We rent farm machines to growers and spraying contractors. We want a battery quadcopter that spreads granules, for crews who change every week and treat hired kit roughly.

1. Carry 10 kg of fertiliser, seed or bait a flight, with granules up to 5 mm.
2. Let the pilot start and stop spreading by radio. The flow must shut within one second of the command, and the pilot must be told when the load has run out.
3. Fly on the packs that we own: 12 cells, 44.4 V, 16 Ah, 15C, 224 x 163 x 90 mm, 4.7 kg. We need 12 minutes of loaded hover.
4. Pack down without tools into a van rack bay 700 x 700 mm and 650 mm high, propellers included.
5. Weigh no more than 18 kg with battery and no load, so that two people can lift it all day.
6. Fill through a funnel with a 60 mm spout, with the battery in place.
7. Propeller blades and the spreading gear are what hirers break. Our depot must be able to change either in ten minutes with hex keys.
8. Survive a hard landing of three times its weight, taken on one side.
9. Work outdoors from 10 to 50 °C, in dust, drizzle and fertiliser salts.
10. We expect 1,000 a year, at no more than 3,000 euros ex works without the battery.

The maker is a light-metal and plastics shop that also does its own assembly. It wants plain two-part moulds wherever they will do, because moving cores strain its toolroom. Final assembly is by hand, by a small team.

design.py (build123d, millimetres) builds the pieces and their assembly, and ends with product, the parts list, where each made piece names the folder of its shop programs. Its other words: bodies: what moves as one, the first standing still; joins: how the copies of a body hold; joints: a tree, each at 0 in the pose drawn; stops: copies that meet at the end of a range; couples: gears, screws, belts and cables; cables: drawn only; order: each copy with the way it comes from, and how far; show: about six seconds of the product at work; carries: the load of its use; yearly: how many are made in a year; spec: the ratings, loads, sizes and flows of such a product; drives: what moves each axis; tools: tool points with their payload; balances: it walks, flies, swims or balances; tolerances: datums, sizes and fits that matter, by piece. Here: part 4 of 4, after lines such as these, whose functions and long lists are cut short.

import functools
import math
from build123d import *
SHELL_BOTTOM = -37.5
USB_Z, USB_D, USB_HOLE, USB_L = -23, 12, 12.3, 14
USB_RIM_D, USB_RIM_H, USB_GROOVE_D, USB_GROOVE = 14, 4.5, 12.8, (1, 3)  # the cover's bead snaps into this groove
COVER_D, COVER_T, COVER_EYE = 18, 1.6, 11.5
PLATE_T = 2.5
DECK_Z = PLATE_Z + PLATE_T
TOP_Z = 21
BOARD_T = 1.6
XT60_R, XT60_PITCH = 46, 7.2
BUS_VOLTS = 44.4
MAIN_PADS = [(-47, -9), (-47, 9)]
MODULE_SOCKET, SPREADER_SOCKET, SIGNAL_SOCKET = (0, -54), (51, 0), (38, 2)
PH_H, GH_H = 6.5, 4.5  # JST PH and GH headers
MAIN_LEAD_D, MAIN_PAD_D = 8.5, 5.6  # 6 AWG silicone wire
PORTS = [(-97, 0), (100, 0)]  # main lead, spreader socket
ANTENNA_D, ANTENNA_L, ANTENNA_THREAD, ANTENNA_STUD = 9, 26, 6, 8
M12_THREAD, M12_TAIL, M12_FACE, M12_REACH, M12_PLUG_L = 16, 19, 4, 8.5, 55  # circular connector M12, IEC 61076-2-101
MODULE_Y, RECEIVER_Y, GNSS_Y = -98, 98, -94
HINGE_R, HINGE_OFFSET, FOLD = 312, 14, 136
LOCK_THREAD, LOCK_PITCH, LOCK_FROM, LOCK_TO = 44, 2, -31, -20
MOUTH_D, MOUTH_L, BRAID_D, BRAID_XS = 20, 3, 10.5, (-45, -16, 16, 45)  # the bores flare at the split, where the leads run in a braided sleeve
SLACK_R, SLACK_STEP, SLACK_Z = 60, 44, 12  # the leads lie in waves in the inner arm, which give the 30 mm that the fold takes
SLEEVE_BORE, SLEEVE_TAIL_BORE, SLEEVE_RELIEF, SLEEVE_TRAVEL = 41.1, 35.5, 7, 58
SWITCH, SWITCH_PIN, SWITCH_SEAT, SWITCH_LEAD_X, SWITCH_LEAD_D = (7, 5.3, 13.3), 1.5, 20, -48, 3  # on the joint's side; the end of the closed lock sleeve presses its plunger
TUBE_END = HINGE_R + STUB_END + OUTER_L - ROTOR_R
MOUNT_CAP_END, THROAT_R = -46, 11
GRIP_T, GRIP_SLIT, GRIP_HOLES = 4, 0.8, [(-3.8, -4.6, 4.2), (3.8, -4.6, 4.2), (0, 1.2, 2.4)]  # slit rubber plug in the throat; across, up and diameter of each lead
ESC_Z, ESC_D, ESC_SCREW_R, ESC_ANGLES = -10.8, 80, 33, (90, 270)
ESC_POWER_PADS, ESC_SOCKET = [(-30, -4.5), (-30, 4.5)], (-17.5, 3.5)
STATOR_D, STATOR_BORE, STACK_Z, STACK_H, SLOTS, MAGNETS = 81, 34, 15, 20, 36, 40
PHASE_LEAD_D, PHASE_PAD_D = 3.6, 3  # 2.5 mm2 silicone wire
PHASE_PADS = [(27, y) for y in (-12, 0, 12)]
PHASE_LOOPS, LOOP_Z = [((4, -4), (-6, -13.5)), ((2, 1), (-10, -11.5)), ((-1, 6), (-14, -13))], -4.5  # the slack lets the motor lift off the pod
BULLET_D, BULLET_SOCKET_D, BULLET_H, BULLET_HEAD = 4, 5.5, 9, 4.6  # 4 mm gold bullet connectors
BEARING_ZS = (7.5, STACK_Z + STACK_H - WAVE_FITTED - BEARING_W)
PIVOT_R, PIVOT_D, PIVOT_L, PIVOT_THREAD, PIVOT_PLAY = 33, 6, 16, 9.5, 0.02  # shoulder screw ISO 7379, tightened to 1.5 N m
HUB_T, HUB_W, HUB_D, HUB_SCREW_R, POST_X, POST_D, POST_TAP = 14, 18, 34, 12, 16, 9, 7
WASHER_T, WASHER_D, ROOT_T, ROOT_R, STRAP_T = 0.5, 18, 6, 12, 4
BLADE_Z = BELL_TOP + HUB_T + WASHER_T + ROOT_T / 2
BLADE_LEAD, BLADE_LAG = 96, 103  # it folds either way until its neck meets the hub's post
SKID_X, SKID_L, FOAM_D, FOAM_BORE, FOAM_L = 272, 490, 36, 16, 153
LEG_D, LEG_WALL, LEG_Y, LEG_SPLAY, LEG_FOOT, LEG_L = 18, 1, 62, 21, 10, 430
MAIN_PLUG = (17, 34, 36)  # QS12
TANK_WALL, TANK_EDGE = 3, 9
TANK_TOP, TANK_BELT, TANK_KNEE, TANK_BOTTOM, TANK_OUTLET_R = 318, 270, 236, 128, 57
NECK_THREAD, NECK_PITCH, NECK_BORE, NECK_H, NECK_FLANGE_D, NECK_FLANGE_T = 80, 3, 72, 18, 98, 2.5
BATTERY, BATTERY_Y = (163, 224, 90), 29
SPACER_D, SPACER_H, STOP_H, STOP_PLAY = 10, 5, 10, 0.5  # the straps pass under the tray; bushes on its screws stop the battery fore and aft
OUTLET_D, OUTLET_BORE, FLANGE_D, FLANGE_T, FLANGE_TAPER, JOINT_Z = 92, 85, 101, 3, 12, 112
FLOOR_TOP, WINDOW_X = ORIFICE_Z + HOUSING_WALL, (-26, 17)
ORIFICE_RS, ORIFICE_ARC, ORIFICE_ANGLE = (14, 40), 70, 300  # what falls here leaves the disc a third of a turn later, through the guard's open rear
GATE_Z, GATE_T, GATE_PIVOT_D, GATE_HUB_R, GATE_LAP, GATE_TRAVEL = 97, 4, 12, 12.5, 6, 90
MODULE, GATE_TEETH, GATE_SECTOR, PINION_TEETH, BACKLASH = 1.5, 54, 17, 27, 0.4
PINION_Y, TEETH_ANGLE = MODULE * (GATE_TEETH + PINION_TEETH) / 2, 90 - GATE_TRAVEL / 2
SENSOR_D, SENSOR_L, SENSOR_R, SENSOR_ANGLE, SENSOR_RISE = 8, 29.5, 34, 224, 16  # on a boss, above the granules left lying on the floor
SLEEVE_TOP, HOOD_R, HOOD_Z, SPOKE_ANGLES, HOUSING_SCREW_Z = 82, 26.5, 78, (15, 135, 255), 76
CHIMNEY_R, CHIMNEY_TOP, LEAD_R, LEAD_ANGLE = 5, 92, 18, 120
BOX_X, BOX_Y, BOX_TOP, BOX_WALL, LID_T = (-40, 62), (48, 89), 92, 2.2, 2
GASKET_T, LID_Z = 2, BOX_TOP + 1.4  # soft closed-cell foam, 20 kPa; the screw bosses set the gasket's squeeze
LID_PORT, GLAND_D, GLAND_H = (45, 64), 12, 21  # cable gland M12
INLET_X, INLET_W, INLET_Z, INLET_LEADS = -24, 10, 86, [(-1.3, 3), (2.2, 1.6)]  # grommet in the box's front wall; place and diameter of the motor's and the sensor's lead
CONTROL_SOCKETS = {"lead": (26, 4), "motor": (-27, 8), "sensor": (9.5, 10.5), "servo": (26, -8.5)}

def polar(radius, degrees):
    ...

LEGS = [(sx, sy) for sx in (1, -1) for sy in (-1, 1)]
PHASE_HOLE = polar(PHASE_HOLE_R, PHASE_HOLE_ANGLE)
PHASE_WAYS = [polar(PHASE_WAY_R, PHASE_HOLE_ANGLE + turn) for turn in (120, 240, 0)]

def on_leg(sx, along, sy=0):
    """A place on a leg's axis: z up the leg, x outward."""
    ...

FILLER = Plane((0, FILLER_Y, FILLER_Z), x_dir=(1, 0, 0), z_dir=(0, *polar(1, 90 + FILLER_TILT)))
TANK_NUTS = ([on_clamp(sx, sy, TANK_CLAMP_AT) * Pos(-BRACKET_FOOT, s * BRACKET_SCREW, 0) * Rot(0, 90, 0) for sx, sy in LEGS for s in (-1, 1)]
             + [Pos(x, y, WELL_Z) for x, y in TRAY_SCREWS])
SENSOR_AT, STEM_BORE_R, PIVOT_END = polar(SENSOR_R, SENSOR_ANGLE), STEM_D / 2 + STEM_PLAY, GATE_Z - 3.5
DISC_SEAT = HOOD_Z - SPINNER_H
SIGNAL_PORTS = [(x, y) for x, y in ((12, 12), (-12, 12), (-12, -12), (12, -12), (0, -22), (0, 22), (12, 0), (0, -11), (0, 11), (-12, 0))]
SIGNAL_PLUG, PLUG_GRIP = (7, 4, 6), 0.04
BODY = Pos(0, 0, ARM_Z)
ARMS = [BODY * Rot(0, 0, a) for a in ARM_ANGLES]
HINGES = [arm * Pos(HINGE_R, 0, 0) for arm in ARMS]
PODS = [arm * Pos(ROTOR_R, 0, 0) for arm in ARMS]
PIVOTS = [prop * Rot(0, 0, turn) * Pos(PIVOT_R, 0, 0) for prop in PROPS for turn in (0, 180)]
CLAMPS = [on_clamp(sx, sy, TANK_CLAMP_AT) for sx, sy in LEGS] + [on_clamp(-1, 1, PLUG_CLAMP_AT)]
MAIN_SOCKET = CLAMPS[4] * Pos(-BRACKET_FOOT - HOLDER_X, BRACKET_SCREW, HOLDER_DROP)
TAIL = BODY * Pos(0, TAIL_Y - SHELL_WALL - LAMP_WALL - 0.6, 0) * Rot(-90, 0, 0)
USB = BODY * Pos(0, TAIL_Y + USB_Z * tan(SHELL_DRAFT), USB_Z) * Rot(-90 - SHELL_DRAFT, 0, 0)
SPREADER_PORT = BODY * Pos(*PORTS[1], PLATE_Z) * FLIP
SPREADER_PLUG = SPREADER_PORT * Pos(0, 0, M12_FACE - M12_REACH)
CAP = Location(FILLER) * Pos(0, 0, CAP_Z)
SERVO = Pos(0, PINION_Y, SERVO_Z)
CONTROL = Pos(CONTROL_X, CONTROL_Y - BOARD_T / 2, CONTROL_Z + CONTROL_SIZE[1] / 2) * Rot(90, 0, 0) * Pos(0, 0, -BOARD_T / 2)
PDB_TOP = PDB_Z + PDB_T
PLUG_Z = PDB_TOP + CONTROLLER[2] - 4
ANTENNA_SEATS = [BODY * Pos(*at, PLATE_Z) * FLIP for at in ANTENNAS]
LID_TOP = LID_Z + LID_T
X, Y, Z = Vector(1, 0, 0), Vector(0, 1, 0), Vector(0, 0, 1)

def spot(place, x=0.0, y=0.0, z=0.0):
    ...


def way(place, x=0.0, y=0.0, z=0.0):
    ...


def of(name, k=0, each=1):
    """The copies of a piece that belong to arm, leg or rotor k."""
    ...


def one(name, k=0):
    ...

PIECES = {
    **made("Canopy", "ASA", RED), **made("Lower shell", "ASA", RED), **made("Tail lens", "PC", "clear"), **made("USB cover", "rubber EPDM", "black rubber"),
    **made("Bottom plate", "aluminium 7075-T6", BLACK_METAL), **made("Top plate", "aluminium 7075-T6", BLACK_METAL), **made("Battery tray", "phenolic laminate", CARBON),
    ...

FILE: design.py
BODIES, JOINTS, JOINS, STOPS, DRIVES, CABLES, ORDER = {"frame": ["Bottom plate-1"]}, [], [], [], [], [], []


def put(copies, direction=None, travel=40, **more):
    return {"put": [copies] if isinstance(copies, str) else copies, **({"from": list(direction), "travel": travel} if direction is not None else {}), **more}


def lead(d, colour, *points):
    """A cable through points (body, place, point, direction)."""
    CABLES.append({"d": d, "finish": f"{colour} rubber", "through": [[body, spot(place, *at), way(place, *direction)] for body, place, at, direction in points]})


def stowed(k):
    """Both blades of a rotor, folded back along its arm."""
    return {f"blade {k + 1}{letter}": angle for letter, angle in zip("ba" if k % 2 else "ab", (90, -90))}


def by_outlet(place):
    """A tank nut's way out of its hole, to the middle of the hopper and down through the outlet."""
    free = Vector(spot(place, 0, 0, -4 * TANK_WALL))
    return [list(free - place.position), list(Vector(0, 0, TANK_KNEE) - free), [0, 0, -TANK_KNEE]]


def blade_name(k, i):
    return one("Propeller blade CW" if k % 2 else "Propeller blade CCW", 2 * (k // 2) + i)


USB_OUT = Vector(way(USB, 0, 0, 1))
ORDER += [put("Bottom plate-1"), put(of("Clamp saddle", 0, 8), Z), put(of("Saddle screw, thread lock", 0, 16), -Z), put("Floor grommet-1", Z),
          put("Spreader socket-1", -Z), put("Spreader socket nut-1", Z), put(of("Radio antenna", 0, 2), -Z), put(of("Antenna nut", 0, 2), Z),
          put("Lower shell-1", -Z, 80), put(of("Standoff", 0, 4), Z), put(of("Shell screw, nylon patch", 0, 4), -Z), put(of("Leg socket", 0, 4), -Z), put(of("Socket screw, thread lock", 0, 12), Z, 60),
          put("USB socket-1", USB_OUT), put("USB nut-1", -USB_OUT, 16), put("USB cover-1", USB_OUT),
          {"group": "tail lamp", "steps": [put("Tail lens-1"), put("Status lamp-1", -Y)]}, put(["@tail lamp"], Z),
          {"group": "distribution", "steps": [put("Distribution board-1"), put(of("Motor socket", 0, 4), Z)]}, put(["@distribution"], Z, 60), put(of("Board screw, thread lock", 0, 4), Z, 60),
          put(["Flight controller-1", "Power module-1", "Radio receiver-1"], Z, 70)]
PROPELLERS = []

for k, (arm, hinge, pod) in enumerate(zip(ARMS, HINGES, PODS)):
    n, out, hand = k + 1, Vector(way(arm, 1)), -1 if k % 2 else 1
    inner, inner_half_copy, outer, outer_half_copy = (one(name, k) for name in ("Inner arm", "Inner joint half", "Outer arm", "Outer joint half"))
    mount_copy, base, bell, shaft_copy, core_copy, ring = (one(name, k) for name in ("Motor mount", "Motor base", "Bell cap", "Rotor shaft", "Stator core", "Magnet ring"))
    outers, inners, shims = (of(name, k, 2) for name in ("Bearing outer ring", "Bearing inner ring", "Pivot shim"))
    washers, springs, sockets, plugs = of("Friction washer", k, 4), of("Disc spring", k, 4), of("Phase socket", k, 3), of("Phase plug", k, 3)
    board, wave = one("Motor controller board", k), one("Preload wave spring", k)
    BODIES[f"arm {n}"] = [outer_half_copy, outer, mount_copy, base, core_copy, *outers, *of("Mount screw, thread lock", k, 4), *of("Controller screw, thread lock", k, 2), *of("Motor screw, thread lock", k, 4),
                          board, *sockets, *plugs, *(one(name, k) for name in ("Outer locating screw, thread lock", "Pod locating screw, thread lock", "Mount cap", "Lamp lens", "Thermal pad", "Stator winding", "Phase grommet", "Cable clamp", "Sleeve O-ring"))]
    BODIES[f"sleeve {n}"] = of("Lock sleeve", k)
    BODIES[f"rotor {n}"] = [bell, shaft_copy, ring, wave, *inners, *washers, *shims, *springs, *(one(name, k) for name in ("Circlip", "Propeller hub", "Hub strap")),
                            *of("Hub screw, thread lock", k, 4), *of("Strap screw, thread lock", k, 2), *of("Blade bolt, thread lock", k, 2)]
    # The sleeve is a union nut that locks the arm open; folded, the arm lies free. It rides on the outer arm, but its thread is on the inner half.
    unlocked = 360 * SLEEVE_TRAVEL / LOCK_PITCH
    JOINTS += [{"name": f"fold {n}", "type": "hinge", "on": "frame", "moves": f"arm {n}", "at": spot(hinge, 0, HINGE_OFFSET), "axis": list(Z), "range": [0, FOLD], "after": {f"lock {n}": unlocked, **stowed(k)},
                "holds_by": [one("Lock sleeve", k), inner_half_copy]},
               {"name": f"lock {n}", "type": "screw", "on": f"arm {n}", "moves": f"sleeve {n}", "at": spot(hinge), "axis": list(out), "pitch": LOCK_PITCH, "range": [0, unlocked], "comes_out": True,
                "holds_by": [one("Sleeve O-ring", k), one("Lock sleeve", k)]},
               {"name": f"rotor {n}", "type": "hinge", "on": f"arm {n}", "moves": f"rotor {n}", "at": spot(pod, 0, 0, STACK_Z), "axis": list(Z * hand)}]
    STOPS += [{"joint": f"fold {n}", "at": at, "between": [outer_half_copy, inner_half_copy]} for at in (0, FOLD)]
    for i, letter in enumerate("ab"):
        BODIES[f"blade {n}{letter}"] = [blade_name(k, i)]
        JOINTS.append({"name": f"blade {n}{letter}", "type": "hinge", "on": f"rotor {n}", "moves": f"blade {n}{letter}", "at": spot(PIVOTS[2 * k + i], 0, 0, BLADE_Z), "axis": list(Z * hand),
                       "range": [-BLADE_LAG, BLADE_LEAD], "holds_by": [washers[2 * i + 1], blade_name(k, i)]})
    DRIVES.append({"joint": f"rotor {n}", "by": [core_copy, ring], "rated": 2.8, "peak": 5, "speed": 3800 * 6})  # at 29 A and 52 A
    # The thermal pad is self-adhesive and squeezed by the board; motor and phase plugs are held by the spring of their contacts; the cable clamp is also shut in by base and cap
    JOINS += [[inner, inner_half_copy, "glue"], [outer, outer_half_copy, "glue"], [one("Hinge pin", k), inner_half_copy, "press"], [one("Arm collar", k), inner, "press"],
              *([clamp, inner, "clamp"] for clamp in of("Clamp saddle", k, 2) + of("Clamp cap", k, 2)), [mount_copy, outer, "clamp"], [one("Mount cap", k), outer, "clamp"],
              [one("Lamp lens", k), mount_copy, "glue"], [one("Thermal pad", k), mount_copy, "glue"], [core_copy, base, "glue"], [ring, bell, "glue"], [shaft_copy, bell, "press"],
              *([copy, base, "press"] for copy in outers), *([copy, board, "solder"] for copy in sockets), *([*pair, "press"] for pair in zip(plugs, sockets)), [one("Circlip", k), shaft_copy, "snap"],
              [one("Motor socket", k), "Distribution board-1", "solder"], [one("Motor plug", k), one("Motor socket", k), "press"],
              [one("Phase grommet", k), base, "snap"], [one("Cable clamp", k), mount_copy, "press"],
              [one("Sleeve switch", k), inner_half_copy, "glue"]]
    # The motor is plugged in while it leans on the pod's rim. The pod's leads, with their plugs, are drawn through the arm before the arm goes into the body.
    ORDER += [{"group": f"bell {n}", "steps": [put(bell), put(shaft_copy, Z, 50), put(ring, -Z, 50)]},
              {"group": f"motor {n}", "steps": [put(base), put(one("Phase grommet", k), Z), put([outers[0], inners[0]], -Z), put([outers[1], inners[1]], Z), put([core_copy, one("Stator winding", k)], Z),
                                                put(wave, Z), put([f"@bell {n}"], Z, 50), put(one("Circlip", k), -Z)]},
              {"group": f"controller {n}", "steps": [put(board), put(sockets, Z)]},
              {"group": f"pod {n}", "steps": [put(mount_copy), put(one("Lamp lens", k), -Z), put(one("Thermal pad", k), Z), put([f"@controller {n}"], Z), put(of("Controller screw, thread lock", k, 2), Z),
                                              put(one("Cable clamp", k), Z), put(plugs, Z), put([f"@motor {n}"], Z), put(of("Motor screw, thread lock", k, 4), -Z)]},
              {"group": f"arm {n}", "steps": [put(inner_half_copy), put(inner, -out), put(one("Inner locating screw, thread lock", k), Z), put(one("Sleeve switch", k), way(hinge, 0, -1)), put(one("Arm collar", k), -out, 120), put(outer_half_copy, out),
                                              put(one("Hinge pin", k), Z), put(one("Sleeve O-ring", k), out, 70), put(one("Lock sleeve", k), out, 130), put(outer, out, 50), put(one("Outer locating screw, thread lock", k), Z),
                                              put([f"@pod {n}"], out, 50), put(one("Pod locating screw, thread lock", k), -Z), put(one("Mount cap", k), Z), put(of("Mount screw, thread lock", k, 4), Z)]},
              put([f"@arm {n}"], Z, 60)]
    PROPELLERS += [put(one("Propeller hub", k), Z), put(of("Hub screw, thread lock", k, 4), Z), put(washers[::2], Z), put([blade_name(k, 0), blade_name(k, 1)], Z), put(washers[1::2], Z),
                   put(shims, Z), put(springs[::2], Z), put(springs[1::2], Z), put(one("Hub strap", k), Z), put(of("Strap screw, thread lock", k, 2), Z), put(of("Blade bolt, thread lock", k, 2), Z)]
    folding, wire_z = f"arm {n}", ESC_Z + BOARD_T + 2.1
    starts = [[("frame", arm, (XT60_R, s * XT60_PITCH / 2, PDB_TOP + 21), Z)] for s in (-1, 1)] + [[("frame", BODY, (*SIGNAL_PORTS[k], PLUG_Z + SIGNAL_PLUG[2]), Z), ("frame", arm, (32, 0, SLACK_Z), X)]]
    ends = [[(folding, pod, (*pad, wire_z), X)] for pad in ESC_POWER_PADS] + [[(folding, pod, (-27, 2, 3), X), (folding, pod, (*ESC_SOCKET, ESC_Z + BOARD_T + GH_H), -Z)]]
    for colour, start, end, (y, z, d) in zip(("black", "red", "white"), starts, ends, GRIP_HOLES):
        bundle = [(folding if x > 0 else "frame", hinge, (x, 0.6 * y, 0.6 * z + 1.2), X) for x in BRAID_XS]
        lead(d, colour, *start, *(("frame", arm, (SLACK_R + SLACK_STEP * i, y, SLACK_Z * (-1) ** i), X) for i in range(5)), *bundle,
             (folding, pod, (TUBE_END, y, z), X), (folding, pod, (MOUNT_CAP_END + GRIP_T, y, z), X), *end)
    lead(BRAID_D, "black", *((folding if x > 0 else "frame", hinge, (x, 0, -0.6), X) for x in BRAID_XS))  # braided sleeve round the three
    (port_x, port_y), aside = SIGNAL_PORTS[k], 2.5 if k < 2 else -2.5
    lead(1.2, "black", ("frame", hinge, (LOCK_FROM - SWITCH_PIN - SWITCH[0], -SWITCH_SEAT - SWITCH[1] / 2, 0), -X), ("frame", hinge, (SWITCH_LEAD_X, -20.4, 0), Y), ("frame", hinge, (SWITCH_LEAD_X, -16, 0), Y),
         ("frame", hinge, (SWITCH_LEAD_X - 14, -13, 0), -X), ("frame", arm, (70, -13, 0), -X), ("frame", arm, (34, -10, 8), -X),
         ("frame", BODY, (port_x + aside, port_y, PLUG_Z + SIGNAL_PLUG[2]), -Z))  # sleeve switch, in the signal lead's plug
    for colour, pad, (x, y), loop in zip(("blue", "yellow", "orange"), PHASE_PADS, PHASE_WAYS, PHASE_LOOPS):
        lead(PHASE_LEAD_D, colour, (folding, pod, (pad[0] - BULLET_H, pad[1], ESC_Z + BOARD_T + BULLET_H + BULLET_HEAD / 2), -X), *((folding, pod, (*at, LOOP_Z), along) for at, along in zip(loop, (-X, -Y))),
             *((folding, pod, (PHASE_HOLE[0] + x, PHASE_HOLE[1] + y, z), Z) for z in (BEARING_ZS[0] - 1, STACK_Z - 2)))

ORDER += [put(of("Motor plug", 0, 4), Z, 50), put(of("Signal plug", 0, len(SIGNAL_PORTS)), Z), put(of("Clamp cap", 0, 8), Z), put(of("Clamp screw, thread lock", 0, 16), Z),
          put("Top plate-1", Z), put(of("Top plate screw, thread lock", 0, 16), Z), put("Satellite receiver-1", Z), {"group": "canopy", "steps": [put("Canopy-1"), put(of("Canopy insert", 0, 4), -Z)]}, put(["@canopy"], Z, 80), put(of("Canopy screw, nylon patch", 0, 4), -Z, 70)]
# The inserts are set with heat, the signal plugs latch, and flight controller, power module, receivers and status lamp stick on foam tape that is not drawn
JOINS += [*([copy, "Canopy-1", "press"] for copy in of("Canopy insert", 0, 4)), ["Floor grommet-1", "Bottom plate-1", "snap"],
          *([copy, "Flight controller-1", "press"] for copy in of("Signal plug", 0, len(SIGNAL_PORTS))),
          ["Flight controller-1", "Distribution board-1", "glue"], ["Power module-1", "Bottom plate-1", "glue"], ["Radio receiver-1", "Bottom plate-1", "glue"], ["Satellite receiver-1", "Top plate-1", "glue"],
          ["Status lamp-1", "Tail lens-1", "glue"], ["Tail lens-1", "Lower shell-1", "glue"]]

for k, (sx, sy) in enumerate(LEGS):
    down, leg_copy, skid_copy = Vector(way(on_leg(sx, 0), 0, 0, -1)), one("Leg", k), one("Skid", k // 2)
    ORDER += [put(leg_copy, down, 50), put(one("Leg screw", k), Y * sy), put(one("Leg nut", k), -Y * sy, 20)]
    for clamp in [4, k] if (sx, sy) == (-1, 1) else [k]:
        ORDER += [put(one("Leg clamp", clamp), down, LEG_L), put(one("Pinch screw, thread lock", clamp), Y * sy, 20)]
        JOINS.append([one("Leg clamp", clamp), leg_copy, "clamp"])
    JOINS += [*([half, tube, "clamp"] for half in of("Tee half", k, 2) for tube in (leg_copy, skid_copy)), [one("Skid sleeve", k), skid_copy, "press"], [one("Skid plug", k), skid_copy, "press"]]
for j, sx in enumerate((1, -1)):
    normal, legs = Vector(way(on_leg(sx, 0), 1)), (2 * j, 2 * j + 1)
    ORDER += [{"group": f"skid {j + 1}", "steps": [put(one("Skid", j)), *(put(one(name, k), Y * LEGS[k][1], FOAM_L + 10) for k in legs for name in ("Skid plug", "Skid sleeve"))]},
              put([one("Tee half", 2 * k + 1) for k in legs], -normal), put([f"@skid {j + 1}"], normal), put([one("Tee half", 2 * k) for k in legs], normal),
              put([copy for k in legs for copy in of("Tee screw", 2 * k, 2)], normal), put([copy for k in legs for copy in of("Tee screw", 2 * k + 1, 2)], -normal)]

ORDER += [{"group": "main socket", "steps": [put("Plug holder-1"), put("Main socket-1", Y)]}, put(["@main socket"], Y, 60), put("Plug screw, thread lock-1", way(CLAMPS[4], 1)),
          {"group": "tank", "steps": [put("Tank-1"), *({"put": [one("Tank nut", k)], "path": by_outlet(place)} for k, place in enumerate(TANK_NUTS)), put("Filler neck-1", FILLER.z_dir), put("Outlet neck-1", -Z),
                                      put(of("Tray spacer", 0, 4), Z), put("Battery tray-1", Z), put(of("Stop bush", 0, 4), Z), put(of("Tray screw, thread lock", 0, 4), Z)]},
          put(["@tank"], -Z, 340), *(put(of("Tank screw, thread lock", k, 2), way(CLAMPS[k], 1)) for k in range(4)),
          {"group": "gate", "steps": [put("Spreader housing-1"), put("Material sensor-1", Z), put("Sensor nut, thread lock-1", -Z), put("Gate-1", -Z), put("Gate washer-1", -Z)]},
          {"group": "lid", "steps": [put("Drive lid-1"), put("Cable gland-1", Z), put("Gland nut-1", -Z)]},
          {"group": "stirrer", "steps": [put("Stirrer stem-1"), put("Stirrer pin-1", X)]},
          {"group": "spreader", "steps": [put("Spreader guard-1"), put(["Disc motor stator-1", "Disc motor bell-1"], -Z), put(of("Disc motor screw, thread lock", 0, 4), Z), put("Spreader disc-1", -Z),
                                          put(of("Disc screw, thread lock", 0, 4), -Z), put("Spreader board-1", Z, 50), put(["Gate servo case-1", "Gate servo output-1"], Z, 50), put(of("Servo screw", 0, 4), Z),
                                          put("Box grommet-1", Z), put("Lid gasket-1", Z), put(["@lid"], Z), put("Gate pinion-1", Z), put("Pinion screw, nylon patch-1", Z), put(["@gate"], Z, 50),
                                          *(put(one("Housing screw", k), (*polar(1, a), 0)) for k, a in enumerate(SPOKE_ANGLES)), put(["@stirrer"], Z, 50), put("Pinion cover-1", Y, 60), put(of("Lid screw", 0, 4), Z)]},
          put(["@spreader"], -Z, 60), put("Collar half-1", -X, 100, turn={"at": [0, 0, JOINT_Z], "axis": list(Z), "angle": 90}), put("Collar half-2", -Y, 100),
          put("Collar screw, nylon patch-1", Y), put("Collar screw, nylon patch-2", -Y),
          {"group": "cap", "steps": [put("Filler cap-1"), put(["Cap seal-1", "Vent membrane-1"], -FILLER.z_dir)]}, put(["@cap"], FILLER.z_dir, 30), *PROPELLERS,
          put("Spreader plug-1", -Z, 20), {"put": ["Battery-1"], "path": [[0, 0, STOP_H + 3], [0, 300, 0]]}, put(of("Battery strap", 0, 2), in_place="tied"), put("Battery plug-1", Y)]
# The straps lie in the tray's slots when it is screwed down, and close by hook and loop; the battery plug holds by its contacts; the board stands in guides, with a bead of adhesive
JOINS += [["Filler neck-1", "Tank-1", "weld"], ["Outlet neck-1", "Tank-1", "weld"], *([copy, "Tank-1", "press"] for copy in of("Tank nut", 0, len(TANK_NUTS))), ["Cap seal-1", "Filler cap-1", "press"],
          *([copy, "Battery-1", "tie"] for copy in of("Battery strap", 0, 2)), ["Battery plug-1", "Main socket-1", "press"], ["Plug holder-1", "Main socket-1", "clamp"],
          *([half, held, "clamp"] for half in of("Collar half", 0, 2) for held in ("Outlet neck-1", "Spreader housing-1")),
          ["Spreader board-1", "Spreader guard-1", "glue"], ["Vent membrane-1", "Filler cap-1", "weld"], ["Stirrer pin-1", "Stirrer stem-1", "press"], ["Gate washer-1", "Spreader housing-1", "press"]]
BODIES.update({"disc": ["Spreader disc-1", "Disc motor bell-1", "Stirrer stem-1", "Stirrer pin-1", *of("Disc screw, thread lock", 0, 4)], "gate": ["Gate-1"], "pinion": ["Gate pinion-1", "Gate servo output-1", "Pinion screw, nylon patch-1"],
               "cap": ["Filler cap-1", "Cap seal-1", "Vent membrane-1"], "USB cover": ["USB cover-1"]})
JOINTS += [{"name": "disc", "type": "hinge", "on": "frame", "moves": "disc", "at": [0, 0, DISC_SEAT + 10], "axis": list(Z)},
           {"name": "gate", "type": "hinge", "on": "frame", "moves": "gate", "at": [0, 0, GATE_Z], "axis": list(Z), "range": [0, GATE_TRAVEL]},
           {"name": "pinion", "type": "hinge", "on": "frame", "moves": "pinion", "at": [0, PINION_Y, GATE_Z], "axis": list(-Z)},
           {"name": "cap", "type": "screw", "on": "frame", "moves": "cap", "at": spot(CAP), "axis": list(FILLER.z_dir), "pitch": NECK_PITCH, "range": [0, 6 * 360], "comes_out": True},
           {"name": "USB cover", "type": "slide", "on": "frame", "moves": "USB cover", "at": spot(USB), "axis": list(USB_OUT), "range": [0, 20], "loose": True}]
DRIVES += [{"joint": "disc", "by": ["Disc motor stator-1", "Disc motor bell-1"], "rated": 0.3, "peak": 0.5, "speed": 1260 * 6},  # at 1.4 A and 2.4 A
           {"joint": "gate", "by": ["Gate servo case-1", "Gate servo output-1"], "rated": 0.8, "peak": 2.2, "speed": 150}]

# Supply rails
#   44.4 V, 60 A in hover, 210 A for seconds: battery with its protection board, 6 AWG leads, 250 A anti-spark plug on the rear leg, distribution board.
#     The rotors' circuit has no fuse, since one that blew would drop the aircraft. Pulling the plug cuts all drives; in flight the pilot disarms by radio.
#   44.4 V, 15 A (52 A peak) for each rotor: XT60 plug, two 12 AWG wires in the arm, controller board in the pod, three 2.5 mm2 phase leads with bullet plugs to the stator.
#     The board has a surge clamp, four polymer capacitors for 14 A of ripple, a thermistor, and the pod's lamp.
#   5 V, 3 A: power module behind a 1 A fuse, for the flight controller, which feeds the radio and satellite receivers, the status lamp and the USB socket, and sends pulses to each pod by a signal lead, whose plug also takes the lead of that arm's sleeve switch.
#     Coaxial leads join the radio receiver to its two antennas under the floor.
#   44.4 V, 2 A behind a 3 A fuse, and signals for disc, gate and material: the spreader's lead, by an M12 plug in the floor. Its board drives the disc motor, makes 6 V for the gate servo, and reads the material sensor.
WORLD = Location()
for s, colour, (x, y) in zip((1, -1), ("black", "red"), MAIN_PADS):
    beside, pole, rear = -s * (MAIN_LEAD_D / 2 + 0.1), -s * MAIN_PLUG[2] / 4, BATTERY_Y + BATTERY[1] / 2 - 1
    lead(MAIN_LEAD_D, colour, ("frame", BODY, (x, y, PDB_TOP), Z), ("frame", BODY, ((x + PORTS[0][0]) / 2, y * 0.7, PDB_TOP + 26), -X), ("frame", BODY, (PORTS[0][0], beside, PDB_TOP), -Z),
         ("frame", BODY, (PORTS[0][0], beside, SHELL_BOTTOM - 2), -Z), ("frame", MAIN_SOCKET, (0, -MAIN_PLUG[1] / 2, pole), Y))
    lead(MAIN_LEAD_D, colour, ("frame", MAIN_SOCKET, (0, MAIN_PLUG[1] / 2 + 18, pole), Y), ("frame", WORLD, (-106 + 2 * s, rear + 8, 354 + 8 * s), Y), ("frame", WORLD, (-75, rear + 39, 356 + 7 * s), X),
         ("frame", WORLD, (-44, rear, 358 + 6 * s), -Y))
PORT_TOP = PLUG_Z + SIGNAL_PLUG[2]
lead(3, "red", ("frame", BODY, (*MODULE_SOCKET, PDB_TOP + PH_H), Z), ("frame", BODY, (6, -70, -1), (0.5, -1, 0)), ("frame", BODY, (12, MODULE_Y + 10, DECK_Z + 14), -Z))
lead(2.4, "black", ("frame", BODY, (*SIGNAL_PORTS[4], PORT_TOP), Z), ("frame", BODY, (0, -38, 12), -Y), ("frame", BODY, (0, -76, 6), (0, -1, -0.5)), ("frame", BODY, (0, MODULE_Y + 4, DECK_Z + 14), -Z))
lead(2.4, "black", ("frame", BODY, (*SIGNAL_PORTS[5], PORT_TOP), Z), ("frame", BODY, (4, 38, 10), Y), ("frame", BODY, (8, 78, 4), (0, 1, -0.5)), ("frame", BODY, (8, RECEIVER_Y, DECK_Z + 13), -Z))
lead(2.4, "black", ("frame", BODY, (*SIGNAL_PORTS[7], PORT_TOP), Z), ("frame", BODY, (0, -36, 30), -Y), ("frame", BODY, (0, GNSS_Y + 25, TOP_Z + PLATE_T + 4), -Y))
lead(2.4, "black", ("frame", BODY, (*SIGNAL_PORTS[8], PORT_TOP), Z), ("frame", BODY, (0, 30, 16), Y), ("frame", TAIL, (0, 0, -7), Z))
lead(2.4, "black", ("frame", BODY, (*SIGNAL_PORTS[9], PORT_TOP), Z), ("frame", BODY, (-10, 20, 17), Y), ("frame", BODY, (-12, 100, 0), (0, 1, -0.3)), ("frame", USB, (0, 0, -USB_L), Z))
lead(2.4, "white", ("frame", BODY, (*SIGNAL_PORTS[6], PORT_TOP), Z), ("frame", BODY, (25, 1, 10), X), ("frame", BODY, (*SIGNAL_SOCKET, -3), -Z), ("frame", BODY, (*SIGNAL_SOCKET, PDB_TOP + GH_H), -Z))
lead(5, "black", ("frame", BODY, (*SPREADER_SOCKET, PDB_TOP + PH_H), Z), ("frame", BODY, (75, 0, 9), X), ("frame", SPREADER_PORT, (0, 0, -M12_TAIL), Z))
lead(5, "black", ("frame", SPREADER_PLUG, (0, 0, M12_PLUG_L), Z), ("frame", WORLD, (108, 50, 340), (0.2, 1, -0.2)), ("frame", WORLD, (124, 136, 322), (0.2, 0.7, -0.6)), ("frame", WORLD, (131, 150, TANK_BELT), -Z),
     ("frame", WORLD, (129, 148, TANK_KNEE - 4), (-0.3, -0.3, -1)), ("frame", WORLD, (68, 82, 160), (-0.6, -0.6, -0.7)),
     ("frame", WORLD, (*LID_PORT, LID_TOP + GLAND_H), -Z), ("frame", WORLD, (*LID_PORT, LID_Z - 3), -Z), ("frame", CONTROL, (*CONTROL_SOCKETS["lead"], BOARD_T + PH_H), -Z))
INLETS = [[("frame", WORLD, (INLET_X + x, BOX_Y[0] + y, INLET_Z), Y) for y in (-2, 4)] for x, _ in INLET_LEADS]
lead(INLET_LEADS[0][1], "black", ("frame", WORLD, (*polar(LEAD_R, LEAD_ANGLE), HOOD_Z), Z), ("frame", WORLD, (*polar(LEAD_R + 11, LEAD_ANGLE + 2), INLET_Z + 3), (*polar(1, LEAD_ANGLE + 5), 0)), *INLETS[0],
     ("frame", WORLD, (-19, 63, INLET_Z + 3), (0.8, 1, 0)), ("frame", CONTROL, (*CONTROL_SOCKETS["motor"], BOARD_T + PH_H), -Z))
lead(INLET_LEADS[1][1], "black", ("frame", WORLD, (*SENSOR_AT, FLOOR_TOP + SENSOR_RISE - SENSOR_L), -Z), ("frame", WORLD, (*polar(SENSOR_R, SENSOR_ANGLE - 12), INLET_Z - 2), (-0.5, 1, 0)),
     ("frame", WORLD, (*polar(SENSOR_R, 150), INLET_Z - 2), (0.5, 1, 0)), *INLETS[1], ("frame", WORLD, (-14, 62, BOX_TOP - 2), Y), ("frame", WORLD, (-6, 72.2, BOX_TOP - 2), X),
     ("frame", WORLD, (20, 72.2, BOX_TOP - 3), X), ("frame", CONTROL, (*CONTROL_SOCKETS["sensor"], BOARD_T + GH_H), -Z))
STUDS = [("frame", seat, (0, 0, -ANTENNA_STUD), Z) for seat in ANTENNA_SEATS]
lead(1.2, "black", ("frame", BODY, (14, RECEIVER_Y + 14, DECK_Z + 7), Y), ("frame", BODY, (14, 128, DECK_Z + 13), Y), STUDS[0])
lead(1.2, "black", ("frame", BODY, (22, RECEIVER_Y, DECK_Z + 7), X), ("frame", BODY, (82, 82, DECK_Z + 7), (1, -1, 0)), ("frame", BODY, (97, 48, DECK_Z + 7), -Y), ("frame", BODY, (84, 2, DECK_Z + 7), -Y),
     ("frame", BODY, (93, -23, DECK_Z + 13), (1, -0.8, 0)), STUDS[1])
lead(1, "black", ("USB cover", USB, (COVER_EYE, 0, USB_RIM_H + COVER_T), Z), ("USB cover", USB, (0, 18, 16), -X), ("frame", USB, (-COVER_EYE, 0, USB_GROOVE[0]), -Z))  # tether
x, y = CONTROL_SOCKETS["servo"]
for s, colour in zip((-1, 0, 1), ("brown", "red", "orange")):
    lead(1.3, colour, ("frame", SERVO, (30.3, 0, 1.3 * s - 11), X), ("frame", SERVO, (37, 0, 1.3 * s - 11), X), ("frame", SERVO, (42, 6, 1.6 * s - 11.5), Y), ("frame", CONTROL, (x, y + 2 * s, BOARD_T + PH_H), -Z))

ROTORS = range(1, 5)
STOWED = {name: angle for k in range(4) for name, angle in stowed(k).items()}
product = {
    "name": "Agricultural quadcopter with granule spreader",
    "yearly": 1000,
    "pieces": PIECES, "bodies": BODIES, "joins": JOINS, "joints": JOINTS, "stops": STOPS, "drives": DRIVES, "cables": CABLES, "order": ORDER,
    "couples": [{"follows": "pinion", "drive": "gate", "ratio": GATE_TEETH / PINION_TEETH, "between": ["Gate pinion-1", "Gate-1"]}],
    "tools": [{"on": "Tank-1", "at": [0, 0, TANK_BOTTOM], "payload_kg": 10}],
    "balances": True,
    "carries": [{"on": ["Tank-1"], "newtons": 100}],
    # Both blade bolts must find their seats in hub and strap
    "tolerances": {name: {"features": [{"at": [s * PIVOT_R, 0, z], "size": "H7", "position": 0.025} for s in (-1, 1)]} for name, z in (("Propeller hub", HUB_T - 1), ("Hub strap", STRAP_T / 2))},
    "spec": {"grams": 15300, "volts": BUS_VOLTS, "watts": 2700, "run_hours": 0.2, "use": "outdoor", "celsius": [10, 50], "rpm": 2500,  # watts and rpm in loaded hover
             "flows": [{"of": "granules", "bar": 0, "in": spot(Location(FILLER)), "out": [*polar(34, ORIFICE_ANGLE), SLEEVE_TOP + 4], "open": {"gate": GATE_TRAVEL}, "shut": {"gate": 0}, "bore": 12}]},
    "show": [{"move": {**{f"lock {n}": unlocked for n in ROTORS}, **STOWED}, "seconds": 0.6}, {"move": {f"fold {n}": FOLD for n in ROTORS}, "seconds": 0.9}, {"move": {f"fold {n}": 0 for n in ROTORS}, "seconds": 0.9},
             {"move": {**{f"lock {n}": 0 for n in ROTORS}, **dict.fromkeys(STOWED, 0)}, "seconds": 0.6},
             {"move": {**{f"rotor {n}": 720 for n in ROTORS}, "disc": 360, "gate": GATE_TRAVEL}, "seconds": 1.2, "steady": True},
             {"move": {**{f"rotor {n}": 2520 for n in ROTORS}, "disc": 1440}, "seconds": 2, "steady": True}],
}
